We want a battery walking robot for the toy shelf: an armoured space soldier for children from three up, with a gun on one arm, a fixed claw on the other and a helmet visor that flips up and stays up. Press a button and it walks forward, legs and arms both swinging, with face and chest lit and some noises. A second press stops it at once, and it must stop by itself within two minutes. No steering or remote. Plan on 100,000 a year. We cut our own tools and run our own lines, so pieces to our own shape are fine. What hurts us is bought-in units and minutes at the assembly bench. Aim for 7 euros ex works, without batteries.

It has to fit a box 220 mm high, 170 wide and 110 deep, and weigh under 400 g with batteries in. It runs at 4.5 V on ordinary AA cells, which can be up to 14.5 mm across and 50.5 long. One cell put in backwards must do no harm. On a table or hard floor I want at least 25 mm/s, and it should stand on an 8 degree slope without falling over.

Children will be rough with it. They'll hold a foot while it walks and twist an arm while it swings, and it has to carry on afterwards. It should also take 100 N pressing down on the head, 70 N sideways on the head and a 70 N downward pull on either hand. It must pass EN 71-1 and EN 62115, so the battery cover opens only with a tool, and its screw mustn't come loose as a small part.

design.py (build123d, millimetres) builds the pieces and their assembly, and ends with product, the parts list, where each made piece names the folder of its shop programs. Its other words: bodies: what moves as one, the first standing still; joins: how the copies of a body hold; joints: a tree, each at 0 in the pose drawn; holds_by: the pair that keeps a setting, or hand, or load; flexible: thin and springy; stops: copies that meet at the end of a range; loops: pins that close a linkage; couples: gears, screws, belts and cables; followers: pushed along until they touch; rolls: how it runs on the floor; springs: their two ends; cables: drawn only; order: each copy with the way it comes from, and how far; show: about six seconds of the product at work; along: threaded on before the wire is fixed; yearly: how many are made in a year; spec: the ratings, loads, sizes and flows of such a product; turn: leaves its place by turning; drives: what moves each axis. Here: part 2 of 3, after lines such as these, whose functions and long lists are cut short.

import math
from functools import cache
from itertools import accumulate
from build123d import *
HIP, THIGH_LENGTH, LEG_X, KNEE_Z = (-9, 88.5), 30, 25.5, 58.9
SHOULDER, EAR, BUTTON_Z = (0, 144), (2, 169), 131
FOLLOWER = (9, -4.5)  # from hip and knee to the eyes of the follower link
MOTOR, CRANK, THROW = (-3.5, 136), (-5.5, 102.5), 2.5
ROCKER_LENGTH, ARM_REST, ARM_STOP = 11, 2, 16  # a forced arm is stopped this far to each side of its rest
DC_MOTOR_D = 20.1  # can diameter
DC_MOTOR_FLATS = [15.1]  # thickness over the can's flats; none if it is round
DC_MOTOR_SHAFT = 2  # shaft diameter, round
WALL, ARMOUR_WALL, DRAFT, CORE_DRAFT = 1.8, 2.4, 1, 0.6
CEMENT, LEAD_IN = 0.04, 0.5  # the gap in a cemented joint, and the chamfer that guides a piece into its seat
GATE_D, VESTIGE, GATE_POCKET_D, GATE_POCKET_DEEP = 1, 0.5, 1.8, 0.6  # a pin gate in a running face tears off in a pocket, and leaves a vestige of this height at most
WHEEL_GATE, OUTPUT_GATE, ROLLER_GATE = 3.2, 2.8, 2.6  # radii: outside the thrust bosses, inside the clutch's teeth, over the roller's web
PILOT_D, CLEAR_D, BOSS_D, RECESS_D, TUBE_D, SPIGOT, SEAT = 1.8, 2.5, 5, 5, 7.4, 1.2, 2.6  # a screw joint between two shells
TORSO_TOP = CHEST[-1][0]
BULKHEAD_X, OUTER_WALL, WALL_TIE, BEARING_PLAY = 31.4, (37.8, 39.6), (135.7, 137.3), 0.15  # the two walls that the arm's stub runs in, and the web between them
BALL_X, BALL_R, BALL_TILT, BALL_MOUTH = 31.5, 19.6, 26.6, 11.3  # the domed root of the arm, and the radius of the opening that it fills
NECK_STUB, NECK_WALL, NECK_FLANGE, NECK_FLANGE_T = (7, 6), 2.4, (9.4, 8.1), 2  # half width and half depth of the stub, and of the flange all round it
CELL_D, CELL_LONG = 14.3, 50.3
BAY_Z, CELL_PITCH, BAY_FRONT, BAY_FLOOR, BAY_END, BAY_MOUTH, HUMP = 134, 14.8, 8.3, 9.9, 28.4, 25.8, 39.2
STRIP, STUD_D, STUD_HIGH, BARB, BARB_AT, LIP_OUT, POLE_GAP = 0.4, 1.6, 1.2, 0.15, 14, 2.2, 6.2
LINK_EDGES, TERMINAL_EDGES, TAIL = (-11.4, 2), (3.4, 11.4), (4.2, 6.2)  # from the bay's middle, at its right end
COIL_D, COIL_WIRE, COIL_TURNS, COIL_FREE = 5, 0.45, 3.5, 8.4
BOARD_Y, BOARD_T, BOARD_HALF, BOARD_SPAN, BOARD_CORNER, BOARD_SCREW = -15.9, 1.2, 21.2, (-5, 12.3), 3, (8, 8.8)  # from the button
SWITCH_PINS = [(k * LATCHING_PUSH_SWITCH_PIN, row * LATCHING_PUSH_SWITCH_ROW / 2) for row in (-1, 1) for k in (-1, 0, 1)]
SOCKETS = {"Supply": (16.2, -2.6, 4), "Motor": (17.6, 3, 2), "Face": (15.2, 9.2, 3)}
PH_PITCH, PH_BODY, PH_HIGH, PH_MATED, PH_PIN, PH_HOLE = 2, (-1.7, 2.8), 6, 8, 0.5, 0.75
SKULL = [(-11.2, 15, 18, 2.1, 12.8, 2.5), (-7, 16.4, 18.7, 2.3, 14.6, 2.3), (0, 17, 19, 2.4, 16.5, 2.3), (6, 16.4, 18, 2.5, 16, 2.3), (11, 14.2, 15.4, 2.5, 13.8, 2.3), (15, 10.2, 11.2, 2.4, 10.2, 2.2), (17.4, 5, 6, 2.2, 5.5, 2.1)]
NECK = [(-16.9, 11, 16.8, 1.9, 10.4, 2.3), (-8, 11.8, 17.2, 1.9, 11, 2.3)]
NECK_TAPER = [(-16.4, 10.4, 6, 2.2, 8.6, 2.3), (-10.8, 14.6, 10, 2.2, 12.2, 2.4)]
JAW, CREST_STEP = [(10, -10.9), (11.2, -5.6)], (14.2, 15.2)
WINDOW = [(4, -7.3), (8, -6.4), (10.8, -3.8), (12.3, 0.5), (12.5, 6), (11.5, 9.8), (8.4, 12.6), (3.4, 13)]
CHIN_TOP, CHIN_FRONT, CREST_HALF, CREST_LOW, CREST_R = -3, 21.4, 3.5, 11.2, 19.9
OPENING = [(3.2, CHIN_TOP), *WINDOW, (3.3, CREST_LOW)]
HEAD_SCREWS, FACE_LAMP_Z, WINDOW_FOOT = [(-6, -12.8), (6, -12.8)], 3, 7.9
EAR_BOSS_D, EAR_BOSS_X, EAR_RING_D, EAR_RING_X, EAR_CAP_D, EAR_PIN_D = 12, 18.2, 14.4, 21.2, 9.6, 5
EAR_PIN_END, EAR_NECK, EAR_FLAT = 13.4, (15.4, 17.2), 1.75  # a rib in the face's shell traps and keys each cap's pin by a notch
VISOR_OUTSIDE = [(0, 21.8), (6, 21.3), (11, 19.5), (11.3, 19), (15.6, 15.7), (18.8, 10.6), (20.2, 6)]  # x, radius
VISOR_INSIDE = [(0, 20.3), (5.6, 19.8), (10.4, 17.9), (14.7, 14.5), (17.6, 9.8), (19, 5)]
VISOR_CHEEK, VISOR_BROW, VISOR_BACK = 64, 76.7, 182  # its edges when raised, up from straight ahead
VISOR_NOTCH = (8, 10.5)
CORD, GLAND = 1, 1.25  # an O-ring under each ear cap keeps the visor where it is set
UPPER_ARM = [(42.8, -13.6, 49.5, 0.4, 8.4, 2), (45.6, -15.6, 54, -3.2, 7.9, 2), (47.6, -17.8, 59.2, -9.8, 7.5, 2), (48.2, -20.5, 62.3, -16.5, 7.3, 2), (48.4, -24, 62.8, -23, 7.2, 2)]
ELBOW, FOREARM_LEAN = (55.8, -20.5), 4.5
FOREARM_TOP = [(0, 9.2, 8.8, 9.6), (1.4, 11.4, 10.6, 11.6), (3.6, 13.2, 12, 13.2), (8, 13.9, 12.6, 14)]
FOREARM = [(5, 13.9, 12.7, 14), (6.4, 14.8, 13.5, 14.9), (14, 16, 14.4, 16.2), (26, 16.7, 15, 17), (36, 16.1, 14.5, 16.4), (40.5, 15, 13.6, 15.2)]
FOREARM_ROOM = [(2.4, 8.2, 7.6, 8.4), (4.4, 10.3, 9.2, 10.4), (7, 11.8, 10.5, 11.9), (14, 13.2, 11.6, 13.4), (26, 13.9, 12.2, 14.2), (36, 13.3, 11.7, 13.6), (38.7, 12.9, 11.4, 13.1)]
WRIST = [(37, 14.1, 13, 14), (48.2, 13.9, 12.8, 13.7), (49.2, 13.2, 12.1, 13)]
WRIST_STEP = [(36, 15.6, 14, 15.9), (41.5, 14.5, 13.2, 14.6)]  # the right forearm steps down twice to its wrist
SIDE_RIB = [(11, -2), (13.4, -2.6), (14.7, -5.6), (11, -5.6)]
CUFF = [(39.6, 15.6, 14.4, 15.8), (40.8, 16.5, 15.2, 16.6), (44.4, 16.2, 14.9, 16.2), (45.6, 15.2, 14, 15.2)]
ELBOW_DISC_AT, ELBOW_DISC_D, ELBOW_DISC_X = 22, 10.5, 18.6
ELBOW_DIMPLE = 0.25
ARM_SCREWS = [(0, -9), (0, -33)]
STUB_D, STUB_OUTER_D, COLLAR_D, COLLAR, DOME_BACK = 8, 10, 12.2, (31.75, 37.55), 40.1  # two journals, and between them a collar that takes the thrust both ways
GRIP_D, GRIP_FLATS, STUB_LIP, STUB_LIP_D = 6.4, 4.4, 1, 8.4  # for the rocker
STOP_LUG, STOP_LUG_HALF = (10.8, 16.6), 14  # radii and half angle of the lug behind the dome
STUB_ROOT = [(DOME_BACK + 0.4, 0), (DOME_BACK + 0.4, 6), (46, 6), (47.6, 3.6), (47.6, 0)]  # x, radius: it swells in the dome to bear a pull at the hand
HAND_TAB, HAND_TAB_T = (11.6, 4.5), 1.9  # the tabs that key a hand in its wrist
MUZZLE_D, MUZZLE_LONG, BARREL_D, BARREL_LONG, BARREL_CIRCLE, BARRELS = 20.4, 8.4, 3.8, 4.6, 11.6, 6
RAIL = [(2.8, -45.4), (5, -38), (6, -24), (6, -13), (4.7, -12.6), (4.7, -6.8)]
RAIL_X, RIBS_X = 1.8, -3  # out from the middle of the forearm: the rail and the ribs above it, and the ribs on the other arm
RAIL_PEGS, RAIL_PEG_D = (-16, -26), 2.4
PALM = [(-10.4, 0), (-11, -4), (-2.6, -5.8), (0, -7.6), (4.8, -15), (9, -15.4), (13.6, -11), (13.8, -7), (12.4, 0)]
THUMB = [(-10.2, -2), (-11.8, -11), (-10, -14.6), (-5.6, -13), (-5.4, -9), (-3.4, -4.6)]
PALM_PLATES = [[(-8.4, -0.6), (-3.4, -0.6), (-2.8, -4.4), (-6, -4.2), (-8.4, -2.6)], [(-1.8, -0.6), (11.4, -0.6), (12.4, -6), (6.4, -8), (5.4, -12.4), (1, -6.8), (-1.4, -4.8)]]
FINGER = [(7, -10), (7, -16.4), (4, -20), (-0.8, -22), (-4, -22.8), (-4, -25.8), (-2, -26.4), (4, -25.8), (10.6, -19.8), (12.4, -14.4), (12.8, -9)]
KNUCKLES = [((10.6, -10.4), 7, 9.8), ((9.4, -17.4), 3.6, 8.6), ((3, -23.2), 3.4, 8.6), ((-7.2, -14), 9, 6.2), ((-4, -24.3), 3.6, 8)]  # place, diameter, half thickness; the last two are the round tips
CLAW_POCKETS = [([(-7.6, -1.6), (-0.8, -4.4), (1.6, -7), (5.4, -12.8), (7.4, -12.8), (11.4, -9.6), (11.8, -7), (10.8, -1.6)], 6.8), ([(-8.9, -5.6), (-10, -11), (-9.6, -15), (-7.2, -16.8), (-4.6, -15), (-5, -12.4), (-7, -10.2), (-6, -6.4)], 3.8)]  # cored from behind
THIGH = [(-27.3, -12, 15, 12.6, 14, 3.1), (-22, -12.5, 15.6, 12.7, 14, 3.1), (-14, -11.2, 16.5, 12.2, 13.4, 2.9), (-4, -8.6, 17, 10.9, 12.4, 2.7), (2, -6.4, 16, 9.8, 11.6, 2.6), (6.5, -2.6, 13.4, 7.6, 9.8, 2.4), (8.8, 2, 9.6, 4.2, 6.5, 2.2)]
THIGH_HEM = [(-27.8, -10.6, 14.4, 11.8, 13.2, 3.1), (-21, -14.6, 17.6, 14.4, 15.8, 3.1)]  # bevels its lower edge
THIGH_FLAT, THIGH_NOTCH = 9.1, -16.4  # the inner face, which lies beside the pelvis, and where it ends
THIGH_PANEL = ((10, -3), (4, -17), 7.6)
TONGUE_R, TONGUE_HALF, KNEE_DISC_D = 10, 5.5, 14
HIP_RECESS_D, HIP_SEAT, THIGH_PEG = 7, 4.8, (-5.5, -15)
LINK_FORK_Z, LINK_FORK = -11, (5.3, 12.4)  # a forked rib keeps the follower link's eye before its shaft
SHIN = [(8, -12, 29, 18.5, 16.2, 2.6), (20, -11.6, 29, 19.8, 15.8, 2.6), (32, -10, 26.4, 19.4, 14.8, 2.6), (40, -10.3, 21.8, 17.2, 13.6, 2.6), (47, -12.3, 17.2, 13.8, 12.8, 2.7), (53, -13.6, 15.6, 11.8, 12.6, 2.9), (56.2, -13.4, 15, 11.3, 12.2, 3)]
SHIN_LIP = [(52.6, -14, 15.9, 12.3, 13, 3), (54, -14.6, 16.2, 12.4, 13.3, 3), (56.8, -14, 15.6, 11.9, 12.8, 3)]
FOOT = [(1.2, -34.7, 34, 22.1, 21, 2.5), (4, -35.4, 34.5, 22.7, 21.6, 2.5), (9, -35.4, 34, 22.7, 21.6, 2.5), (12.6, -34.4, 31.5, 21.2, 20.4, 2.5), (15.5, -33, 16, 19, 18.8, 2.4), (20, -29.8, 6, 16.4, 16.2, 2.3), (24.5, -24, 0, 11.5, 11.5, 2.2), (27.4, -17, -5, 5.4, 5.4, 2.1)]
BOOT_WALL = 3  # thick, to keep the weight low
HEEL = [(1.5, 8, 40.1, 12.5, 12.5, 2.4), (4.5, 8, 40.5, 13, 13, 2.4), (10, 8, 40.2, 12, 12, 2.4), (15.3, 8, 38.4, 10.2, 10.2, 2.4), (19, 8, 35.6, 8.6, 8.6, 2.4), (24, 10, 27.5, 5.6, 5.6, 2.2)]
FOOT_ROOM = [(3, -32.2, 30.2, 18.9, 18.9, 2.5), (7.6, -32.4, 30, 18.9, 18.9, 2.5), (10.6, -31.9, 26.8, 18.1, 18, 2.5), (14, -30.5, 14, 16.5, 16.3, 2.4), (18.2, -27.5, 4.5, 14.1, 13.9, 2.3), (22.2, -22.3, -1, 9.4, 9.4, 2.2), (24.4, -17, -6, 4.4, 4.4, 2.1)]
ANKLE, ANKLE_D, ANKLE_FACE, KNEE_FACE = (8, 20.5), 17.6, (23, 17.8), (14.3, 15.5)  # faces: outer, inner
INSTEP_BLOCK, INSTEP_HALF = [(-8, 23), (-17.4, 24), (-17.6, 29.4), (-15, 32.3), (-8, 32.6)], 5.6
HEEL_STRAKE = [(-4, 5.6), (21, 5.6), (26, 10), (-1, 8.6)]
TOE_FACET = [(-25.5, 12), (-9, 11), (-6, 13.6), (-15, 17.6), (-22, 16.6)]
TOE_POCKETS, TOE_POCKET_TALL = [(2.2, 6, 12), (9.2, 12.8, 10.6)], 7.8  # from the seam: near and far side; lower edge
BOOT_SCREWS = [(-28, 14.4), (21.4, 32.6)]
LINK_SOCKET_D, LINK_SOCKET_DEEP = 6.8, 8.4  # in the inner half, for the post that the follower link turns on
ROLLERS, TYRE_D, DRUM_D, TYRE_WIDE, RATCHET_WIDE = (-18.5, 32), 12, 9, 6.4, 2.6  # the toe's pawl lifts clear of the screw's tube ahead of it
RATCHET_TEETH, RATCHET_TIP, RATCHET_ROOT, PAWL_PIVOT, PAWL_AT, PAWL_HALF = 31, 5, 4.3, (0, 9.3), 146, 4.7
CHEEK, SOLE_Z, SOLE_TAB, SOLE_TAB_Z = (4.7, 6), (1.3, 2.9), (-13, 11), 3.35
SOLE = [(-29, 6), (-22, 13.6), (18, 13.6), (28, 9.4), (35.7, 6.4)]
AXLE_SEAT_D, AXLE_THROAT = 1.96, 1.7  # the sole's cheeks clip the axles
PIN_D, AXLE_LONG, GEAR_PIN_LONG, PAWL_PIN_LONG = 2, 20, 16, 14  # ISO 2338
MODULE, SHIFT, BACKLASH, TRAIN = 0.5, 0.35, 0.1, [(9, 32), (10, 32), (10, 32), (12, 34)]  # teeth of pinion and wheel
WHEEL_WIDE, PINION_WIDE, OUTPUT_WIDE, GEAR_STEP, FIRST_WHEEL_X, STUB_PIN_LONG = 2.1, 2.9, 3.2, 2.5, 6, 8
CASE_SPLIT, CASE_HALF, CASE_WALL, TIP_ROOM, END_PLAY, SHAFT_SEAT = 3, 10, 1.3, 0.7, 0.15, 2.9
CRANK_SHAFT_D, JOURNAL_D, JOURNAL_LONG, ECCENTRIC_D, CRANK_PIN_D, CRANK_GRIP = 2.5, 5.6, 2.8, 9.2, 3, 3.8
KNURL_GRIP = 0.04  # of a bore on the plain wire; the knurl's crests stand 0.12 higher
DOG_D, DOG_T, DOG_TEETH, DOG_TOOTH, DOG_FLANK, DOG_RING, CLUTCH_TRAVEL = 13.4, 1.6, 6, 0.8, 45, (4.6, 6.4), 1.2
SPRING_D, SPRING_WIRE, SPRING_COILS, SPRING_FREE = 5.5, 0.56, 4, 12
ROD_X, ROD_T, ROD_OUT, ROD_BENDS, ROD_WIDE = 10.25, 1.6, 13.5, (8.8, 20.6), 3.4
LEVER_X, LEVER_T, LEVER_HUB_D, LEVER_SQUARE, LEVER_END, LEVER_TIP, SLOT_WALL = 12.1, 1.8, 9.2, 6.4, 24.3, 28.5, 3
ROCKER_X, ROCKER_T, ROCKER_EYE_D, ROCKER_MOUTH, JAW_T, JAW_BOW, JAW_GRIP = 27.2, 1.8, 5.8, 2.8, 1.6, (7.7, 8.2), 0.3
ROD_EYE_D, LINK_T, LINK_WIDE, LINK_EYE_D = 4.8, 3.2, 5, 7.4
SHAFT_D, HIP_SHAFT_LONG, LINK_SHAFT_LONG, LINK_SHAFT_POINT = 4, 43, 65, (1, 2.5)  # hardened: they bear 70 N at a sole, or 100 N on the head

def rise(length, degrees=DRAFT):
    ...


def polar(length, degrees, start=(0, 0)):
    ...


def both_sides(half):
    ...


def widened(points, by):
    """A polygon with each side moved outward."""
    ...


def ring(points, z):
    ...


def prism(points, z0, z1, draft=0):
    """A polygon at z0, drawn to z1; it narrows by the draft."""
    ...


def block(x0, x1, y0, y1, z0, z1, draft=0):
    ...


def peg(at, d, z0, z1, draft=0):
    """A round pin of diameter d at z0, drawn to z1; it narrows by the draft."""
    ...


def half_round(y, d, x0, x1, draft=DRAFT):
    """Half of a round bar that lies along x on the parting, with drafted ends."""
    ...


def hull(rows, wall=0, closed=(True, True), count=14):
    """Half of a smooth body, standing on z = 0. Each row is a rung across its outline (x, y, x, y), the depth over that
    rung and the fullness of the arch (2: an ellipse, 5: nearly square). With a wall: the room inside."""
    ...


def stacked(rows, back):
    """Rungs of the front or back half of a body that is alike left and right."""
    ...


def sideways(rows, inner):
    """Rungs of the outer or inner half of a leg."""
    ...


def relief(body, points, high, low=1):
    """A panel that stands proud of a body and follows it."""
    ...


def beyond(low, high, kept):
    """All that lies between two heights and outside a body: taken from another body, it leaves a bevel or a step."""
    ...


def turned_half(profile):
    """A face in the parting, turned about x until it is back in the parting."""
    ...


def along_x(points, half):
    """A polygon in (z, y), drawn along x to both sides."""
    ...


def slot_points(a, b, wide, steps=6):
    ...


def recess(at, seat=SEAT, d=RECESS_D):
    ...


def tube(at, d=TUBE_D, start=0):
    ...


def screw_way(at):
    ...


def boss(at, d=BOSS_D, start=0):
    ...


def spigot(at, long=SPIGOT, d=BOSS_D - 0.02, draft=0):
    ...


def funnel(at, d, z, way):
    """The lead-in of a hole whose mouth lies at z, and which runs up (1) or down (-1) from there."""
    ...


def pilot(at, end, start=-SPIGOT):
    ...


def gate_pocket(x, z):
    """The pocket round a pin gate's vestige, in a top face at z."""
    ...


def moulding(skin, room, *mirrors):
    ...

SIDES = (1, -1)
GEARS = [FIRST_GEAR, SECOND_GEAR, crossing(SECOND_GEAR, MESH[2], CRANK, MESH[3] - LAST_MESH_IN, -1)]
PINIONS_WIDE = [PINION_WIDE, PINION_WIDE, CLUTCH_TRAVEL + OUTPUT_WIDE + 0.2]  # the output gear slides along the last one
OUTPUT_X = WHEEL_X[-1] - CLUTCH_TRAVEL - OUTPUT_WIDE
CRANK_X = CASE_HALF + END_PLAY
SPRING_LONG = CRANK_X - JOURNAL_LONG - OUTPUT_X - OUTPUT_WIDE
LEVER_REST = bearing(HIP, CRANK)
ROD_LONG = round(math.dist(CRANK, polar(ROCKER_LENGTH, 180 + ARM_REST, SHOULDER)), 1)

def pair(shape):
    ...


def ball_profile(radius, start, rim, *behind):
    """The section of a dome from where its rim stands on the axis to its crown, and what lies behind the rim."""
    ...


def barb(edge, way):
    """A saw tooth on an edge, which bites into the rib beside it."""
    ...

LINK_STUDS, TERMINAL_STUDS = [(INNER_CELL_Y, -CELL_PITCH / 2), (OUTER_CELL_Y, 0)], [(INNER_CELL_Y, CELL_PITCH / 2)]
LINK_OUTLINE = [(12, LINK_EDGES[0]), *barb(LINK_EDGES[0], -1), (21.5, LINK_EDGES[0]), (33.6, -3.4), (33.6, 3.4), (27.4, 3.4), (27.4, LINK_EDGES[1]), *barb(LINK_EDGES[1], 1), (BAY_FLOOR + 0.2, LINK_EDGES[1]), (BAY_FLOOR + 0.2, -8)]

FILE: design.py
TERMINAL_OUTLINE = [(BAY_FLOOR + 0.2, TERMINAL_EDGES[0]), *barb(TERMINAL_EDGES[0], -1), (21.5, TERMINAL_EDGES[0]), (21.5, TERMINAL_EDGES[1]), *barb(TERMINAL_EDGES[1], 1), (12, TERMINAL_EDGES[1]), (BAY_FLOOR + 0.2, 8),
                    (BAY_FLOOR + 0.2, TAIL[1]), (BAY_FRONT - 2, TAIL[1]), (BAY_FRONT - 2, TAIL[0]), (BAY_FLOOR + 0.2, TAIL[0])]
PLUS_X = BAY_END - STRIP - STUD_HIGH
COIL_LONG = PLUS_X + BAY_END - STRIP - CELL_LONG


def contact(outline, studs):
    """A plate with an embossed stud at each pole, which meets the plus pip or centres the coil."""
    with BuildPart() as plate:
        with BuildSketch():
            Polygon(*outline, align=None)
        extrude(amount=STRIP)
        for base, mode in ((STRIP, Mode.ADD), (0, Mode.SUBTRACT)):
            add([peg(at, STUD_D + 2 * STUD_HIGH, base, base + STUD_HIGH, 45) for at in studs], mode=mode)
    return plate.part


def make_link_contact():
    return contact(LINK_OUTLINE, LINK_STUDS)


def make_end_contact():
    return contact(TERMINAL_OUTLINE, TERMINAL_STUDS)


def coil(d, wire, long):
    with BuildPart() as spring:
        with BuildSketch():
            Circle(d / 2)
            Circle(d / 2 - wire, mode=Mode.SUBTRACT)
        extrude(amount=long)
    return spring.part


def make_cell_spring():
    return coil(COIL_D, COIL_WIRE, COIL_LONG)


def ph_pins(x, y, ways):
    return [(x + (k - (ways - 1) / 2) * PH_PITCH, y) for k in range(ways)]


BOARD_OUTLINE = both_sides([(BOARD_HALF, BOARD_SPAN[0]), (BOARD_HALF, BOARD_SPAN[1] - BOARD_CORNER), (BOARD_HALF - BOARD_CORNER, BOARD_SPAN[1])])


def make_board():
    with BuildPart() as board:
        with BuildSketch():
            Polygon(*BOARD_OUTLINE, align=None)
            with Locations(*both_sides([BOARD_SCREW])):
                Circle(CLEAR_D / 2, mode=Mode.SUBTRACT)
            with Locations(*SWITCH_PINS):
                Circle(0.45, mode=Mode.SUBTRACT)
            with Locations(*[pin for socket in SOCKETS.values() for pin in ph_pins(*socket)]):
                Circle(PH_HOLE / 2, mode=Mode.SUBTRACT)
        extrude(amount=BOARD_T)
    return board.part


# ---- Head: x across, y up from the ear axis, z away from the seam


@cache
def skull(back=False, wall=0):
    return hull(stacked(SKULL, back), wall, count=16)


def neck_stub(back):
    """Half width, depth and lower end of the stub that the torso traps."""
    half, deep = NECK_STUB
    return half, deep - EAR[0] if back else deep + EAR[0], TORSO_TOP - WALL - 0.25 - NECK_FLANGE_T - EAR[1]


@cache
def head_skin(back):
    half, deep, low = neck_stub(back)
    with BuildPart() as skin:
        add([skull(back), hull(stacked(NECK, back), count=4), hull(stacked(NECK_TAPER, back), count=4)])
        add(half_round(0, EAR_BOSS_D, -EAR_BOSS_X, EAR_BOSS_X))
        add((half_round(0, 2 * CREST_R, -CREST_HALF - 0.2, CREST_HALF + 0.2) & block(-9, 9, CREST_LOW - 0.4, 30, 0, 30, DRAFT)).solid())
        add([block(-half, half, low + 0.3, NECK[0][0] + 1, 0, deep, DRAFT), block(-NECK_FLANGE[0], NECK_FLANGE[0], low, low + NECK_FLANGE_T, 0, deep + NECK_FLANGE[1] - NECK_STUB[1], CORE_DRAFT)])
        if back:
            add(block(-CREST_HALF, CREST_HALF, -3.4, 0, 0, VISOR_OUTSIDE[0][1], VISOR_BACK - 180))  # the raised visor rests on this ledge
            add(list(map(recess, HEAD_SCREWS)), mode=Mode.SUBTRACT)
        else:
            add([relief(skull(), widened(both_sides(WINDOW), 1.9), 0.8, 2), relief(skull(), both_sides(JAW), 0.5, 3)])  # the face's frame, and the jaw's plate
            add((block(-9, 9, *CREST_STEP, 11.6, 30, -DRAFT) - Pos(0, 0, -0.5) * half_round(0, 2 * CREST_R, -10, 10)).solid(), mode=Mode.SUBTRACT)  # a step across the crest
            add(prism(both_sides([(5, -11.5), (3.5, CHIN_TOP + 0.6)]), 14, CHIN_FRONT, 2))
            add(prism(both_sides(OPENING), WINDOW_FOOT - 2, 25, -CORE_DRAFT), mode=Mode.SUBTRACT)
            add(list(map(spigot, HEAD_SCREWS)))
    return skin.part


@cache
def head_room(back):
    half, deep, low = neck_stub(back)
    lamp = (0, FACE_LAMP_Z)
    with BuildPart() as room:
        add([skull(back, WALL), hull(stacked(NECK, back), WALL, (True, False), 4)])
        add(block(NECK_WALL - half, half - NECK_WALL, low - 1, NECK[0][0] + 3, 0, deep - NECK_WALL, DRAFT))  # the wires' way
        add(half_round(0, EAR_PIN_D + 0.1, -EAR_BOSS_X - 0.6, EAR_BOSS_X + 0.6))
        add((half_round(0, 2 * CREST_R - 3.8, 1.6 - CREST_HALF, CREST_HALF - 1.6) & block(-9, 9, WINDOW[-1][1] + 0.5, 30, 0, 30, DRAFT)).solid())
        if back:
            add([*map(tube, HEAD_SCREWS), tube(lamp, 8.2)], mode=Mode.SUBTRACT)
            add([s for at in HEAD_SCREWS for s in screw_way(at)])
            add([peg(lamp, 5.84, 0, 1), peg(lamp, 4.8, 0, 14.4, CORE_DRAFT), block(-1.4, 1.4, FACE_LAMP_Z - 5.5, FACE_LAMP_Z, 0, 9, DRAFT)])  # holds the face's LED
        else:
            add(list(map(boss, HEAD_SCREWS)), mode=Mode.SUBTRACT)
            add(pair(block(EAR_NECK[0] + 0.15, EAR_NECK[1] - 0.15, -3, 3, EAR_FLAT + 0.05, 4, -DRAFT)), mode=Mode.SUBTRACT)  # trap the ear caps
            add([pilot(at, 10) for at in HEAD_SCREWS])
    return room.part


def make_head_front():
    return moulding(head_skin(False), head_room(False))


def make_head_back():
    return moulding(head_skin(True), head_room(True))


@cache
def window_skin():
    with BuildPart() as skin:
        add((skull().moved(Pos(0, 0, 0.3)) & prism(widened(both_sides(OPENING), -0.04), WINDOW_FOOT, 25, CORE_DRAFT)).solid())
        add((skull(False, WALL).moved(Pos(0, 0, -CEMENT)) & block(-13.5, 13.5, -1, 3.4, WINDOW_FOOT, 25, CORE_DRAFT)).solid())  # tabs behind the frame
    return skin.part


@cache
def window_room():
    with BuildPart() as room:
        add(skull(False, WALL + 1.3))
        add((skull().moved(Pos(0, 0, -1.6)) & prism(widened(both_sides(OPENING), -1.25), 2, 25, DRAFT)).solid())
    return room.part


def make_face_window():
    return moulding(window_skin(), window_room())


# The visor: x along the ear axis, z through the middle of its sweep
VISOR_MIDDLE = (VISOR_CHEEK + VISOR_BACK) / 2


def visor_body(*runs):
    """Half a turn about the ear axis of a section through these runs of (x, radius)."""
    centre, *sides = runs
    with BuildSketch() as section:
        with BuildLine():
            Spline(*[(-x, r) for x, r in centre[:0:-1]], *centre)
            for s in SIDES:
                for before, run in zip(runs, sides):
                    Line((s * before[-1][0], before[-1][1]), (s * run[0][0], run[0][1]))
                    Spline(*[(s * x, r) for x, r in run])
            x, r = runs[-1][-1]
            Polyline((x, r), (x, 0), (-x, 0), (-x, r))
        make_face()
    return turned_half(section.face())


def visor_edge(angle, way):
    """A far point of the radial plane that lies at this angle when the visor is raised, as (z, y)."""
    return polar(way, VISOR_MIDDLE - angle)


def between_ears():
    return block(-EAR_BOSS_X - 0.55, EAR_BOSS_X + 0.55, -60, 60, -36, 60, 0.55)


@cache
def visor_skin():
    with BuildPart() as ears:
        with BuildSketch(Plane.YZ):
            Circle(EAR_RING_D / 2)
        extrude(amount=EAR_RING_X, both=True)
        chamfer(ears.edges().filter_by(GeomType.CIRCLE), 0.5)
        add(between_ears(), mode=Mode.SUBTRACT)
    with BuildPart() as skin:
        add(visor_body(VISOR_OUTSIDE[:3], VISOR_OUTSIDE[3:]))
        add([along_x([(-1, 0), (0, 0), visor_edge(edge, 27), (-1, visor_edge(edge, 27)[1])], 25) for edge in (VISOR_CHEEK, VISOR_BACK)], mode=Mode.SUBTRACT)
        add(ears.part)
        with BuildSketch(Plane.YZ):
            Circle(EAR_PIN_D / 2 + 0.06)
        extrude(amount=25, both=True, mode=Mode.SUBTRACT)
        with BuildSketch(Plane.YZ.offset(EAR_RING_X), Plane.YZ.offset(GLAND - EAR_RING_X)):  # squeezes the O-rings by a fifth
            Circle(EAR_PIN_D / 2 + 0.8 * CORD)
        extrude(amount=-GLAND, mode=Mode.SUBTRACT)
    return skin.part


@cache
def visor_room():
    notch = [(VISOR_NOTCH[1], visor_edge(VISOR_CHEEK - 1, 26)), (VISOR_NOTCH[0], visor_edge(VISOR_BROW, 26))]
    with BuildPart() as room:
        add(visor_body(VISOR_INSIDE))
        add([along_x([(0, 0), visor_edge(edge, 27), (0, visor_edge(edge, 27.4)[1])], 25) for edge in (VISOR_CHEEK, VISOR_BACK)])
        add(Solid.make_loft([Wire.make_polygon([(s * half, y * k, z * k) for s, k in ((-1, 0.5), (1, 0.5), (1, 1), (-1, 1))]) for half, (z, y) in notch], ruled=True))
        add(between_ears(), mode=Mode.INTERSECT)
    return room.part


def make_visor():
    return moulding(visor_skin(), visor_room())


def ear_notch(reach=EAR_PIN_D):
    return block(-reach, -EAR_FLAT, -EAR_PIN_D, EAR_PIN_D, *[x - EAR_RING_X - 0.05 for x in EAR_NECK])


def make_ear_cap():
    end = EAR_PIN_END - EAR_RING_X
    with BuildPart() as cap:
        with BuildSketch(Plane.XZ):
            Polygon((0, 1.4), (EAR_CAP_D / 2 - 0.6, 1.4), (EAR_CAP_D / 2, 0.8), (EAR_CAP_D / 2, 0), (EAR_PIN_D / 2, 0), (EAR_PIN_D / 2, end + 0.4), (EAR_PIN_D / 2 - 0.4, end), (0.85, end), (0.77, -0.2), (0, -0.2), align=None)
        revolve(axis=Axis.Z)
        add(ear_notch(), mode=Mode.SUBTRACT)
    return cap.part


# ---- Arms, drawn as the left one: x out from the robot's middle, y up from the shoulder axis, z away from the seam
FOREARM_PLACE = Pos(*ELBOW) * Rot(0, 0, FOREARM_LEAN)
BALL_PLACE = Pos(BALL_X, 0) * Rot(0, 0, -BALL_TILT)


def forearm_rows(rows, back):
    return [(-half, -down, half, -down, depths[back], 2.3) for down, half, *depths in rows]


def sleeve(claw):
    return CUFF if claw else WRIST


def arm_root(back):
    """The dome with its stop lug, and the stub behind it."""
    (a, b), (near, far), r = COLLAR, STOP_LUG, COLLAR_D / 2
    grip, shoulder = ROCKER_X - 0.1, ROCKER_X + ROCKER_T + 0.1
    with BuildPart() as collar:
        add(half_round(0, COLLAR_D + 1, a, b))
        add(turned_half(Face(ring([(a - 2, 0), (a - 2, r - 2 - LEAD_IN), (a + LEAD_IN, r), (b - LEAD_IN, r), (b + 2, r - 2 - LEAD_IN), (b + 2, 0)], 0))), mode=Mode.INTERSECT)
    with BuildPart() as root:
        add(BALL_PLACE * turned_half(ball_profile(BALL_R, 6, 15, (13.7, 12.4), (8, 6.4))))
        add(block(DOME_BACK, 60, -30, 30, 0, 30, CORE_DRAFT), mode=Mode.INTERSECT)
        add((along_x([(0, 0.4 - near), polar(near, STOP_LUG_HALF - 90), polar(far, STOP_LUG_HALF - 90), (0, -far)], 45) & block(OUTER_WALL[0], DOME_BACK + 0.4, -20, 0, 0, 9, DRAFT)).solid())
        add([turned_half(Face(ring(STUB_ROOT, 0))), half_round(0, STUB_OUTER_D, b - 1, DOME_BACK + 1), collar.part, half_round(0, STUB_D, shoulder, a + 1)])
        add((half_round(0, GRIP_D, grip - 0.1 * back, shoulder + 1) & block(0, a, -GRIP_FLATS / 2, GRIP_FLATS / 2, 0, GRIP_D)).solid())
        if back:  # the lip that keeps the rocker on lies behind, away from the motor's tag
            add(half_round(0, STUB_LIP_D, grip - STUB_LIP, grip + 0.02))
    return root.part


@cache
def arm_skin(claw, back):
    with BuildPart() as forearm:
        add([hull(forearm_rows(FOREARM_TOP, back), count=10), hull(forearm_rows(FOREARM, back), count=18), *pair(prism(SIDE_RIB, 0, 2.6, 4))])
        if not claw:
            add(beyond(-41, -37, hull(forearm_rows(WRIST_STEP, back), count=4)), mode=Mode.SUBTRACT)
        add(hull(forearm_rows(sleeve(claw), back), count=12))
        add(half_round(-ELBOW_DISC_AT, ELBOW_DISC_D, -ELBOW_DISC_X, ELBOW_DISC_X))
        add(pair(half_round(-ELBOW_DISC_AT, ELBOW_DISC_D - 4.4, ELBOW_DISC_X - ELBOW_DIMPLE, ELBOW_DISC_X + 1)), mode=Mode.SUBTRACT)
        if back:
            add(list(map(recess, ARM_SCREWS)), mode=Mode.SUBTRACT)
        else:
            add([Solid.make_loft([ring([(x - 0.8, -1.5), (x + 0.8, -1.5), (x + 0.8, -5.8), (x - 0.8, -5.8)], 9), ring([(x - 0.7, -3.6), (x + 0.7, -3.6), (x + 0.7, -5.7), (x - 0.7, -5.7)], 13.7)], ruled=True) for x in [(RIBS_X if claw else RAIL_X) + k * 2.7 for k in (-1, 0, 1)]])  # three ribs
            add(list(map(spigot, ARM_SCREWS)))
    with BuildPart() as skin:
        add([hull(UPPER_ARM, count=10), FOREARM_PLACE * forearm.part, arm_root(back)])
    return skin.part


@cache
def arm_room(claw, back):
    floor = WALL - sleeve(claw)[-1][0]
    (tab, tab_deep), above = HAND_TAB, floor + HAND_TAB_T + 0.15
    with BuildPart() as forearm:
        add([hull(forearm_rows(FOREARM_ROOM, back), count=18), hull(forearm_rows([(35, 14.2, 13.1, 14.1), *(CUFF[2:] if claw else WRIST)], back), WALL, (False, True), 6)])
        add(half_round(-ELBOW_DISC_AT, ELBOW_DISC_D - 3.2, WALL - ELBOW_DISC_X, ELBOW_DISC_X - WALL))
        add(block(-tab - 0.15, tab + 0.15, floor - 0.03, above + 1, 0, tab_deep + 0.1, CORE_DRAFT))
        add(pair(block(tab - 1.6, 18, above, above + 1.3, 0, 16, -CORE_DRAFT)), mode=Mode.SUBTRACT)  # ribs over the hand's tabs
        if claw:
            add(block(-9.65, 9.65, floor - 3, floor + 1, 0, 6.65, CORE_DRAFT))
        else:
            add(Rot(0, 0, 90) * half_round(0, MUZZLE_D + 0.3, floor - 3, floor + 0.9))
        if back:
            add(list(map(tube, ARM_SCREWS)), mode=Mode.SUBTRACT)
            add([s for at in ARM_SCREWS for s in screw_way(at)])
        else:
            add(list(map(boss, ARM_SCREWS)), mode=Mode.SUBTRACT)
            add([pilot(at, 11.8) for at in ARM_SCREWS])
            if not claw:
                add([peg((RAIL_X, y), RAIL_PEG_D + 0.1, 11, 16) for y in RAIL_PEGS])
    with BuildPart() as room:
        add([hull(UPPER_ARM, ARMOUR_WALL, (False, False), 10), FOREARM_PLACE * forearm.part])
        add((BALL_PLACE * turned_half(ball_profile(BALL_R - ARMOUR_WALL, 8.4, 14.4, (10, 5.2))) & block(DOME_BACK + ARMOUR_WALL, 60, -30, 30, 0, 30, CORE_DRAFT)).solid())
        add([half_round(0, STUB_D - 3.6, BULKHEAD_X - 0.6, 36), half_round(0, STUB_OUTER_D - 4, COLLAR[0] + 2, 46)])
    return room.part


def arm_half(claw, back):
    return moulding(arm_skin(claw, back), arm_room(claw, back), *arm_mirrors(claw, back))


def arm_mirrors(claw, back):
    return [Plane.YZ] * (not claw) + [Plane.XY] * back


def make_left_arm_front():
    return arm_half(True, False)


def make_left_arm_back():
    return arm_half(True, True)


def make_right_arm_front():
    return arm_half(False, False)


def make_right_arm_back():
    return arm_half(False, True)


@cache
def rail_skin():
    with BuildPart() as rail:
        add(prism(widened(both_sides(RAIL), 0.3), 11, 19, 4))
        add(along_x([(10, -5), (15.3, -5), (16.3, -12.6), (17.3, -13.2), (17.8, -26), (17, -38), (14.2, -47), (10, -47)], 8), mode=Mode.INTERSECT)
        add(Solid.make_loft([ring(both_sides([(3.4, -28.4), (5.2, -13.6)]), 17), ring(both_sides([(2.6, -24.6), (3.2, -22)]), 20.4)], ruled=True))  # the sight
        add(prism(both_sides([(1.8, -39.4), (3.1, -37), (3.5, -29.6)]), 16.4, 19, -10), mode=Mode.SUBTRACT)
    return rail.part


@cache
def rail_room():
    """The forearm that the rail lies on and the hollow under its sight, less its pegs."""
    with BuildPart() as room:
        with Locations((RAIL_X, 0, CEMENT)):
            add([hull(forearm_rows(FOREARM, False), count=18), hull(forearm_rows(WRIST, False), count=12)])
        add(Solid.make_loft([ring(both_sides([(2.4, -24.2), (3, -18)]), 14), ring(both_sides([(1.4, -23.6), (1.6, -21.6)]), 18.2)], ruled=True))
        add([peg((0, y), RAIL_PEG_D, 15.6, 12.4) for y in RAIL_PEGS], mode=Mode.SUBTRACT)
    return room.part


def make_rail():
    return moulding(rail_skin(), rail_room())


def make_muzzle():
    face = HAND_TAB_T + WALL + MUZZLE_LONG
    with BuildPart() as muzzle:
        add([peg((0, 0), MUZZLE_D, 0, face, CORE_DRAFT), block(-HAND_TAB[0], HAND_TAB[0], -HAND_TAB[1], HAND_TAB[1], 0, HAND_TAB_T)])
        chamfer(muzzle.edges().sort_by(Axis.Z)[-1], 0.5)
        add(peg((0, 0), MUZZLE_D - 3.2, 0, face - 1.6, DRAFT), mode=Mode.SUBTRACT)
        with PolarLocations(MUZZLE_D / 2, 4):  # notches in the rim
            add(block(-0.7, 1, -1, 1, face - 3, face + 1, -DRAFT), mode=Mode.SUBTRACT)
        with PolarLocations(BARREL_CIRCLE / 2, BARRELS):
            add(peg((0, 0), BARREL_D, face - 0.5, face + BARREL_LONG, CORE_DRAFT))
            add(peg((0, 0), BARREL_D - 2, face + BARREL_LONG, face, CORE_DRAFT), mode=Mode.SUBTRACT)
        add(peg((0, 0), 2.8, face - 0.5, face + 2.6, DRAFT))
    return muzzle.part


def make_claw():
    tab, tab_deep = HAND_TAB
    with BuildPart() as claw:
        add([prism(PALM, 0, 8.8, 2), prism(THUMB, 0, 5.6, 2), prism(FINGER, 0, 2.7, 2), prism(widened(FINGER, -0.45), 0, 7.8, 1)])
        add([peg(at, d, 0, half, 2) for at, d, half in KNUCKLES] + [prism(plate, 8, 9.3, 10) for plate in PALM_PLATES])
        add([block(-9.5, 9.5, -1, WALL + HAND_TAB_T, 0, 6.5, CORE_DRAFT), block(-tab, tab, WALL + 0.05, WALL + HAND_TAB_T + 0.05, 0, tab_deep, CORE_DRAFT)])
        mirror(about=Plane.XY)
        add([prism(pocket, -11, top, CORE_DRAFT) for pocket, top in CLAW_POCKETS], mode=Mode.SUBTRACT)
    return claw.part


# ---- Legs, drawn as the left outer half: x back, y up, z away from the seam
KNEE_EYE = (0, -THIGH_LENGTH)


def hip_square(wide):
    return [polar(wide / math.sqrt(2), LEVER_REST + 45 + 90 * k) for k in range(4)]

@cache
def thigh_skin(inner):
    body = hull(sideways(THIGH, inner), count=16)
    with BuildPart() as tongue:
        add(peg(KNEE_EYE, 2 * TONGUE_R, 0, TONGUE_HALF, DRAFT))
        add(prism([(5.4, -15), (5.4, -32.4), (4.3, -34.6), (4.3, -45), (20, -45), (20, -15)], -0.5, 7, -DRAFT), mode=Mode.SUBTRACT)  # clears the link and its post
    with BuildPart() as skin:
        add(body)
        add(beyond(-27.6, -22, hull(sideways(THIGH_HEM, inner), count=4)), mode=Mode.SUBTRACT)
        if inner:
            add(block(-20, 20, THIGH_NOTCH, 20, THIGH_FLAT, 20, -25), mode=Mode.SUBTRACT)
            add([prism(hip_square(LEVER_SQUARE + 0.04), LEG_X - LEVER_END, 12, -CORE_DRAFT), prism(hip_square(LEVER_SQUARE), THIGH_FLAT - LEAD_IN - 0.1, THIGH_FLAT + 0.1, -45)], mode=Mode.SUBTRACT)
            add(peg(THIGH_PEG, 2.22, 0, -2.4, DRAFT))
        else:
            add(relief(body, slot_points(*THIGH_PANEL), 1.2))
            add(recess((0, 0), HIP_SEAT, HIP_RECESS_D), mode=Mode.SUBTRACT)
        add(peg(KNEE_EYE, KNEE_DISC_D + 0.8, TONGUE_HALF, 20, -DRAFT), mode=Mode.SUBTRACT)
        add(tongue.part)
    return skin.part


@cache
def thigh_room(inner):
    with BuildPart() as room:
        add(hull(sideways(THIGH, inner), ARMOUR_WALL, count=16))
        if inner:
            add(block(-20, 20, THIGH_NOTCH - 1.2, 20, THIGH_FLAT - 1.6, 20, -25), mode=Mode.SUBTRACT)
        add(peg(KNEE_EYE, KNEE_DISC_D + 3.8, TONGUE_HALF - 1.6, 20, -DRAFT), mode=Mode.SUBTRACT)
        add(peg(KNEE_EYE, 2 * TONGUE_R - 3.2, 0, TONGUE_HALF - 1.6, DRAFT))
        add(block(4.2, 13.4, -42, -24, 0, LINK_T / 2 + 0.8, DRAFT))  # the follower link's way out
        add([boss((0, 0), 11.6 if inner else HIP_RECESS_D + 2.6), boss(THIGH_PEG, 4.6)], mode=Mode.SUBTRACT)
        add((block(3.5, 20, LINK_FORK_Z - 1.2, LINK_FORK_Z, 0, 20, -CORE_DRAFT) - block(*LINK_FORK, -20, 0, -0.1, LINK_T / 2 + 0.2, DRAFT)).solid(), mode=Mode.SUBTRACT)
        add([peg((0, 0), BOSS_D + 0.15, 0, LEVER_TIP - LEG_X), peg((0, 0), CLEAR_D, 0, HIP_SEAT + 0.5), peg(KNEE_EYE, TUBE_D + 0.3, 0, TONGUE_HALF + 0.5)])
        add(peg(FOLLOWER, SHAFT_D + 4.2, 3, THIGH_FLAT + 0.5, CORE_DRAFT) if inner else peg(THIGH_PEG, 2.3, 0, 9, CORE_DRAFT))
    return room.part


def leg_mirrors(side, inner):
    return [Plane.XY] * ((side > 0) == inner)


def thigh_half(side, inner):
    return moulding(thigh_skin(inner), thigh_room(inner), *leg_mirrors(side, inner))


def make_left_thigh_outer():
    return thigh_half(1, False)


def make_left_thigh_inner():
    return thigh_half(1, True)


def make_right_thigh_outer():
    return thigh_half(-1, False)


def make_right_thigh_inner():
    return thigh_half(-1, True)


KNEE_PIN, LINK_POST = (0, KNEE_Z), (FOLLOWER[0], KNEE_Z + FOLLOWER[1])
AXLES = [(y, TYRE_D / 2) for y in ROLLERS]
PAWL_PINS = [(y + PAWL_PIVOT[0], z + PAWL_PIVOT[1]) for y, z in AXLES]


def toe_pocket(foot, near, far, low):
    """A pocket in the toe. It grows shallow toward its far side"""
    high, outlines = low + TOE_POCKET_TALL, []
    for depth, sunk, trim in ((near, 0.55, 0.1), (far, 0.2, 0)):
        face = [min((p for p, _ in foot.find_intersection_points(Axis((0, z, depth), (1, 0, 0)))), key=lambda p: p.X) for z in (low + trim, (low + high) / 2, high - trim)]
        front, rear = ([p + Vector(way, 0, 0) for p in face] for way in (-1.5, sunk))
        outlines.append(Wire([Edge.make_three_point_arc(*front), Edge.make_line(front[2], rear[2]), Edge.make_three_point_arc(*rear[::-1]), Edge.make_line(rear[0], front[0])]))
    return Solid.make_loft(outlines, ruled=True)


@cache
def boot_skin(inner):
    foot, screws = hull(sideways(FOOT, inner), count=26), [KNEE_PIN, *BOOT_SCREWS]
    ankle, knee = ANKLE_FACE[inner], KNEE_FACE[inner]
    with BuildPart() as skin:
        add([foot, hull(sideways(HEEL, inner)), hull(sideways(SHIN, inner), count=18), hull(sideways(SHIN_LIP, inner), count=7)])
        add([relief(foot, HEEL_STRAKE, 0.8), relief(foot, TOE_FACET, 0.6)])
        add([toe_pocket(foot, *pocket) for pocket in TOE_POCKETS], mode=Mode.SUBTRACT)
        add([peg(ANKLE, ANKLE_D, ankle, 12, -10), peg(KNEE_PIN, KNEE_DISC_D, 0, knee, DRAFT), prism(INSTEP_BLOCK, 0, INSTEP_HALF, 4)])
        add(peg(ANKLE, ANKLE_D - 6.6, ankle - 0.5, ankle + 1, -20), mode=Mode.SUBTRACT)
        if inner:
            add(peg(LINK_POST, LINK_SOCKET_D, 0, LINK_SOCKET_DEEP + 1.6, DRAFT))  # a full wall over the socket of the link's post
            add(list(map(recess, screws)), mode=Mode.SUBTRACT)
        else:
            add(peg(KNEE_PIN, KNEE_DISC_D - 6.4, knee - 0.4, knee + 1, -20), mode=Mode.SUBTRACT)
            add([peg(ANKLE, 5, ankle - 0.7, ankle, 20), peg(KNEE_PIN, 3.6, knee - 0.6, knee, 20)])
            add([*map(spigot, screws), spigot(LINK_POST, LINK_T / 2 + 3, SHAFT_D, CORE_DRAFT)])
    return skin.part


@cache
def boot_room(inner):
    ankle, knee, link = ANKLE_FACE[inner], KNEE_FACE[inner], LINK_T / 2 + 0.15
    screws, pins = [KNEE_PIN, *BOOT_SCREWS], [(at, CHEEK[1], AXLE_LONG) for at in AXLES] + [(at, PAWL_HALF, PAWL_PIN_LONG) for at in PAWL_PINS]
    opening = widened([(SOLE[0][0], -1), *SOLE, (SOLE[-1][0], -1)], 0.15)
    with BuildPart() as room:
        add([hull(sideways(FOOT_ROOM, inner), count=22), hull(sideways(HEEL, inner), WALL), hull(sideways(SHIN, inner), BOOT_WALL, (False, True), 18)])
        add([peg(ANKLE, ANKLE_D - 5, ankle - BOOT_WALL, 10, -10), peg(KNEE_PIN, KNEE_DISC_D - 3, 0, knee - 2, DRAFT), prism(widened(INSTEP_BLOCK, -1.7), 0, INSTEP_HALF - 1.7, 4)])
        add(block(-TONGUE_R - 0.6, 13, KNEE_Z - 11, KNEE_Z + 8, 0, TONGUE_HALF + 0.2, DRAFT))  # for the thigh's tongue and the link
        add(block(-3.6, 3.6, KNEE_Z - 7.5, KNEE_Z, 0, 9.2, DRAFT))  # opens the knee disc's hollow to the shin
        add((Solid.extrude(Face(Wire.make_polygon([(y, 0, z) for y, z in opening])), (0, 5, 0)) & block(-40, 40, 0.5, 4.5, 0, 20, DRAFT)).solid())  # for the sole
        add([peg(at, d, 0, PAWL_HALF + 0.25, DRAFT) for at, d in ((AXLES[1], TYRE_D + 1), (PAWL_PINS[1], 5))])  # room in the heel
        add([boss(at, 4.6, half + 0.2) for at, half, _ in pins] + [boss(LINK_POST, SHAFT_D + 2.4, link)], mode=Mode.SUBTRACT)
        add(block(LINK_POST[0] - 0.7, LINK_POST[0] + 0.7, KNEE_Z - 13, LINK_POST[1], link + 0.6, 20, -CORE_DRAFT), mode=Mode.SUBTRACT)  # a rib under the link's post
        add([peg(at, PIN_D + 0.05, long / 2 + 0.2, half - 0.3, -CORE_DRAFT) for at, half, long in pins] + [funnel(at, PIN_D, half + 0.2, 1) for at, half, _ in pins])
        if inner:
            add(list(map(tube, screws)), mode=Mode.SUBTRACT)
            add([*(s for at in screws for s in screw_way(at)), peg(LINK_POST, SHAFT_D + 0.12, 0, LINK_SOCKET_DEEP, CORE_DRAFT)])
        else:
            add([boss(KNEE_PIN, TUBE_D), *map(boss, BOOT_SCREWS), peg(LINK_POST, SHAFT_D, 0, 3, -CORE_DRAFT)], mode=Mode.SUBTRACT)
            add([*[pilot(at, 11.5) for at in screws], pilot(LINK_POST, 8.4, -LINK_T / 2 - 3)])
    return room.part


def boot_half(side, inner):
    return moulding(boot_skin(inner), boot_room(inner), *leg_mirrors(side, inner))


def make_left_boot_outer():
    return boot_half(1, False)


def make_left_boot_inner():
    return boot_half(1, True)


def make_right_boot_outer():
    return boot_half(-1, False)


def make_right_boot_inner():
    return boot_half(-1, True)


def make_sole():
    (low, high), (inside, outside), axle, wide = SOLE_Z, CHEEK, TYRE_D / 2, SOLE[1][1]
    with BuildPart() as sole:
        add(prism(both_sides([(x, y) for y, x in SOLE]), low, high))
        add(pair(block(wide - 1.6, wide, *SOLE_TAB, high - 0.5, SOLE_TAB_Z + 0.3)) + pair(block(wide - 1.6, wide + 2, *SOLE_TAB, SOLE_TAB_Z, SOLE_TAB_Z + 1.35)))  # tabs over the boot's rim
        for y in ROLLERS:
            add(block(-inside, inside, y - 5.6, y + 5.6, 0, high), mode=Mode.SUBTRACT)
            add(pair(block(inside, outside, y - 2.2, y + 2.2, high, axle + 2, 0.5)))  # split cheeks that clip the axle
        with BuildSketch(Plane.YZ):
            with Locations(*AXLES):
                Circle(AXLE_SEAT_D / 2)
                Polygon(*both_sides([(0.5, high + 0.2 - axle), (0.55, 0), (AXLE_THROAT / 2, 0), (AXLE_THROAT / 2, 1), (1.4, 2.2)]), align=None)
        extrude(amount=outside + 1, both=True, mode=Mode.SUBTRACT)
    return sole.part


def make_roller():
    step = 360 / RATCHET_TEETH
    with BuildPart() as roller:
        with BuildSketch():
            Polygon(*[polar(r, PAWL_AT + 1.5 + k * step + a) for k in range(RATCHET_TEETH) for r, a in ((RATCHET_ROOT, 0), (RATCHET_TIP, 0), (RATCHET_TIP, 2.4))], align=None)
        extrude(amount=RATCHET_WIDE)
        add(peg((0, 0), DRUM_D, 0, -TYRE_WIDE, 0.5))
        add((peg((0, 0), DRUM_D - 2.2, -TYRE_WIDE, 0.6, 0.5) - peg((0, 0), PIN_D + 2.2, -TYRE_WIDE, 1, -0.5)).solid(), mode=Mode.SUBTRACT)
        Cylinder(PIN_D / 2 + 0.08, 20, mode=Mode.SUBTRACT)
        add(gate_pocket(ROLLER_GATE, RATCHET_WIDE), mode=Mode.SUBTRACT)
    return roller.part


def make_tyre():
    with BuildPart() as tyre:
        Cylinder(TYRE_D / 2, TYRE_WIDE - 0.2, align=(Align.CENTER, Align.CENTER, Align.MAX))
        fillet(tyre.edges().filter_by(GeomType.CIRCLE), 0.5)
        Cylinder(DRUM_D / 2 - 0.1, 20, mode=Mode.SUBTRACT)
    return tyre.part


def make_pawl():
    axle = (-PAWL_PIVOT[0], -PAWL_PIVOT[1])
    nose = [polar(r, PAWL_AT + a, axle) for r, a in ((5.7, -14), (RATCHET_ROOT + 0.28, -1.5), (RATCHET_ROOT + 0.12, 0.8), (6.4, 0.8), (7.4, -12))]
    middle = (TYRE_WIDE - RATCHET_WIDE) / 2
    with BuildPart() as pawl:
        add([peg((0, 0), 4.4, middle, s * PAWL_HALF, 0.5) for s in SIDES])
        with BuildSketch(Plane.XY.offset(middle + 0.2)):
            Polygon((-0.4, -1.6), *nose, (-1.7, 0.6), align=None)
        extrude(amount=RATCHET_WIDE - 0.2)
        Cylinder(PIN_D / 2 + 0.1, 20, mode=Mode.SUBTRACT)
    return pawl.part


def make_follower_link():
    eyes = [(0, 0), (THIGH_LENGTH, 0)]
    with BuildPart() as link:
        with BuildSketch():
            Rectangle(THIGH_LENGTH, LINK_WIDE, align=(Align.MIN, Align.CENTER))
            with Locations(*eyes):
                Circle(LINK_EYE_D / 2)
                Circle(SHAFT_D / 2 + 0.07, mode=Mode.SUBTRACT)
        extrude(amount=LINK_T / 2, both=True)
        add([funnel(at, SHAFT_D, s * LINK_T / 2, -s) for at in eyes for s in SIDES], mode=Mode.SUBTRACT)
    return link.part


# ---- Drive: x back, y up, z toward the robot's left


def gear_outline(teeth, shift, above, below):
    """An involute gear of 20 degrees, with a tooth on +x. The teeth reach so many modules above and below the pitch circle."""
    pitch = MODULE * teeth / 2
    base, tip, root = pitch * math.cos(math.radians(20)), pitch + above * MODULE, pitch - below * MODULE
    unwound = lambda r: math.degrees(math.tan(a := math.acos(min(base / r, 1))) - a)
    thick = MODULE * (math.pi / 2 + 2 * shift * math.tan(math.radians(20))) - BACKLASH / 2
    half = lambda r: math.degrees(thick / 2 / pitch) + unwound(pitch) - unwound(r)
    radii, edges = (root, base, (base + tip) / 2, tip), []
    for k in range(teeth):
        up, down, following = ([polar(r, 360 * n / teeth + way * half(r)) for r in radii] for n, way in ((k, -1), (k, 1), (k + 1, -1)))
        edges += [Edge.make_line(*up[:2]), Edge.make_three_point_arc(*up[1:]), Edge.make_line(up[3], down[3]), Edge.make_three_point_arc(*down[:0:-1]), Edge.make_line(down[1], down[0]), Edge.make_line(down[0], following[0])]
    return Face(Wire(edges))


def pinion_outline(teeth):
    return gear_outline(teeth, SHIFT, 1.3, 1)


def wheel_outline(teeth):
    return gear_outline(teeth, -SHIFT, 0.65, 1.7)


def make_motor_pinion():
    with BuildPart() as pinion:
        extrude(gear_outline(TRAIN[0][0], SHIFT, 1.2, 0.9), amount=3)  # passes through the bore for the motor's boss
        with BuildSketch():  # eight flats, which the motor's shaft crushes without splitting the hub
            RegularPolygon(DC_MOTOR_SHAFT / 2 - 0.045, 8, major_radius=False)
        extrude(amount=3, mode=Mode.SUBTRACT)
    return pinion.part


def compound(k):
    with BuildPart() as gear:
        extrude(wheel_outline(TRAIN[k][1]), amount=WHEEL_WIDE)
        extrude(pinion_outline(TRAIN[k + 1][0]), amount=-PINIONS_WIDE[k])
        Cylinder(PIN_D / 2 + 0.05, 12, mode=Mode.SUBTRACT)
        add(gate_pocket(WHEEL_GATE, WHEEL_WIDE), mode=Mode.SUBTRACT)
    return gear.part


def make_compound_gear():
    return compound(0)


def make_last_compound_gear():
    return compound(2)


def dog_teeth(grow=0):
    """The clutch's teeth, on z = 0."""
    (inner, outer), half, high = DOG_RING, 1.3 + grow, DOG_TOOTH + grow
    flank = rise(high, DOG_FLANK)
    tooth = Solid.extrude(Face(Wire.make_polygon([(inner - 6 * grow, y, z) for y, z in ((-half, 0), (half, 0), (half - flank, high), (flank - half, high))])), (outer - inner + 12 * grow, 0, 0))
    return [Rot(0, 0, 360 * k / DOG_TEETH) * tooth for k in range(DOG_TEETH)]


def make_output_gear():
    with BuildPart() as gear:
        extrude(wheel_outline(TRAIN[-1][1]), amount=OUTPUT_WIDE)
        add(peg((0, 0), SPRING_D - 2 * SPRING_WIRE - 0.05, OUTPUT_WIDE, OUTPUT_WIDE + 2, 0.5))  # centres the spring
        add(dog_teeth(0.03), mode=Mode.SUBTRACT)
        Cylinder(CRANK_SHAFT_D / 2 + 0.08, 30, mode=Mode.SUBTRACT)  # passes over the knurl
    return gear.part


def make_clutch_dog():
    with BuildPart() as dog:
        add([peg((0, 0), DOG_D, 0, -DOG_T), peg((0, 0), JOURNAL_D, -1, JOURNAL_LONG - CRANK_X - OUTPUT_X, DRAFT)])  # its hub bears on the right crank
        add(dog_teeth())
        with BuildSketch():  # a groove for the vestige of the output gear's gate, so that the gear seats flat
            Circle(OUTPUT_GATE + GATE_POCKET_D / 2)
            Circle(OUTPUT_GATE - GATE_POCKET_D / 2, mode=Mode.SUBTRACT)
        extrude(amount=-GATE_POCKET_DEEP, mode=Mode.SUBTRACT)
        Cylinder((CRANK_SHAFT_D - KNURL_GRIP) / 2, 10, mode=Mode.SUBTRACT)
    return dog.part


def make_clutch_spring():
    return coil(SPRING_D, SPRING_WIRE, SPRING_LONG)


CRANK_SHAFT_LONG = 2 * (CRANK_X - JOURNAL_LONG + CRANK_GRIP)


def make_output_shaft():
    return rod_of(CRANK_SHAFT_D, CRANK_SHAFT_LONG, 0.3)


def make_crank():
    face = LEVER_X - 0.1 - CRANK_X
    with BuildPart() as crank:
        add([peg((0, 0), JOURNAL_D, 0, -JOURNAL_LONG), peg((THROW, 0), ECCENTRIC_D, 0, face), peg((THROW, 0), CRANK_PIN_D, face, face + LEVER_T + 0.3)])
        chamfer(crank.edges().sort_by(Axis.Z)[-1], 0.3)
        add(peg((0, 0), CRANK_SHAFT_D - KNURL_GRIP, -JOURNAL_LONG, CRANK_GRIP - JOURNAL_LONG), mode=Mode.SUBTRACT)
        add(gate_pocket(THROW, face + LEVER_T + 0.3), mode=Mode.SUBTRACT)
    return crank.part


def lever_bore():
    return peg((0, 0), SHAFT_D + 0.12, HIP_SHAFT_LONG / 2 + 0.2 - LEVER_X, -3, -0.5)


def make_hip_lever():
    reach, inside = math.dist(HIP, CRANK), CASE_HALF + END_PLAY - LEVER_X
    hub, end, tip = (x - LEVER_X for x in (LEG_X - THIGH_FLAT, LEVER_END, LEVER_TIP))
    with BuildPart() as lever:
        with BuildSketch():
            Circle(LEVER_HUB_D / 2 + 1.7)  # its rim lies behind the pelvis's wall, and keeps the leg on
            Polygon((0, -6), (reach, -4.2), (reach, 4.2), (0, 6), align=None)
            with Locations((reach, 0)):
                Ellipse(THROW + CRANK_PIN_D / 2 + 1.9, CRANK_PIN_D / 2 + SLOT_WALL)
                SlotCenterToCenter(2 * THROW + 0.4, CRANK_PIN_D + 0.15, mode=Mode.SUBTRACT)
        extrude(amount=LEVER_T)
        add([peg((0, 0), SHAFT_D + 3, 0, inside), peg((0, 0), LEVER_HUB_D, LEVER_T, hub), peg((0, 0), BOSS_D, end, tip, 0.5)])
        add([block(*[-LEVER_SQUARE / 2, LEVER_SQUARE / 2] * 2, end - LEAD_IN, z, draft) for z, draft in ((hub, -CORE_DRAFT), (end, 45))])
        chamfer(lever.edges().sort_by(Axis.Z)[-1], 0.4)
        add([lever_bore(), peg((0, 0), PILOT_D, 0, tip)], mode=Mode.SUBTRACT)
    return lever.part


def rod_side(above):
    """The push rod from the side, as (along, out), at this height over its inner face."""
    shift = above * math.tan(math.atan2(ROD_OUT, ROD_BENDS[1] - ROD_BENDS[0]) / 2)
    return [(-40, above), (ROD_BENDS[0] - shift, above), (ROD_BENDS[1] - shift, ROD_OUT + above), (ROD_LONG + 40, ROD_OUT + above)]


def make_push_rod():
    with BuildPart() as rod:
        with BuildSketch():
            Circle(ECCENTRIC_D / 2 + 1.4)
            Rectangle(ROD_LONG, ROD_WIDE, align=(Align.MIN, Align.CENTER))
            with Locations((ROD_LONG, 0)):
                Circle(ROD_EYE_D / 2)
            Circle(ECCENTRIC_D / 2 + 0.08, mode=Mode.SUBTRACT)
        extrude(amount=ROD_OUT + ROD_T)
        with BuildSketch(Plane.XZ):  # it is cranked out round the motor
            Polygon(*rod_side(0), *rod_side(ROD_T)[::-1], align=None)
        extrude(amount=10, both=True, mode=Mode.INTERSECT)
        add([peg((ROD_LONG, 0), ROD_EYE_D - 0.4, ROD_OUT + 1, ROCKER_X - 0.3 - ROD_X, 0.5), peg((ROD_LONG, 0), CRANK_PIN_D, ROD_OUT + 1, ROCKER_X + ROCKER_T + 0.1 - ROD_X)])
    return rod.part


def make_rocker():
    """Two bowed jaws on the stub's flats. An arm that is forced to its stop spreads them by 0.85 each at most, and they centre it again when it is let go."""
    jaw, mouth, (bar, bow) = GRIP_FLATS / 2 - JAW_GRIP, ROCKER_MOUTH / 2, JAW_BOW
    with BuildPart() as rocker:
        with BuildSketch() as outline:
            with BuildLine():
                FilletPolyline((bar, 0), (bar, bow), (1.6, (GRIP_FLATS + JAW_T) / 2), radius=JAW_T)
            trace(line_width=JAW_T)
            Polygon((2.2, 3.6), (-4, 3.2), (-4.6, 2.2), (-3.6, 1.1), (-3, 1.1), (-2.6, jaw - 0.1), (2.45, jaw + 0.1), (2.9, 1.3), (3.9, 1.3), align=None)
            mirror(about=Plane.XZ)
            with Locations((ROCKER_LENGTH, 0)):  # the eye snaps on the push rod's pin
                Circle(ROCKER_EYE_D / 2)
                Circle(CRANK_PIN_D / 2 + 0.07, mode=Mode.SUBTRACT)
                Polygon((0, -mouth), (1.2, -mouth), (3.2, -2.6), (3.2, 2.6), (1.2, mouth), (0, mouth), align=None, mode=Mode.SUBTRACT)
            fillet(outline.vertices().sort_by_distance((bar + 1.5, 0, 0)).filter_by(lambda v: abs(v.Y) > 1)[:2], 0.6)
        extrude(amount=ROCKER_T)
    return rocker.part


def motor_section(grow):
    with BuildSketch() as section:
        with Locations(MOTOR):
            Circle(DC_MOTOR_D / 2 + grow)
            Rectangle(DC_MOTOR_FLATS[0] + 2 * grow, 40, mode=Mode.INTERSECT)
    return section.face()


def motor_seat(grow, deep, draft=0.7):
    """Round the motor, from the split to this depth, with draft."""
    return Solid.make_loft([motor_section(grow + rise(deep, draft)).outer_wire(), Pos(0, 0, deep) * motor_section(grow).outer_wire()], ruled=True)


WHEEL_ROOMS = [(at, MODULE * many + 2 * TIP_ROOM) for at, (_, many) in zip((*GEARS, CRANK), TRAIN)]


def case_depth(lid):
    return CASE_HALF - CASE_SPLIT if lid else CASE_HALF + CASE_SPLIT


def wheel_housing(at, room, deep):
    with BuildPart() as housing:
        add(peg(at, room + 2 * CASE_WALL, 0, deep, DRAFT))
        chamfer(housing.edges().sort_by(Axis.Z)[-1], LEAD_IN)
    return housing.part
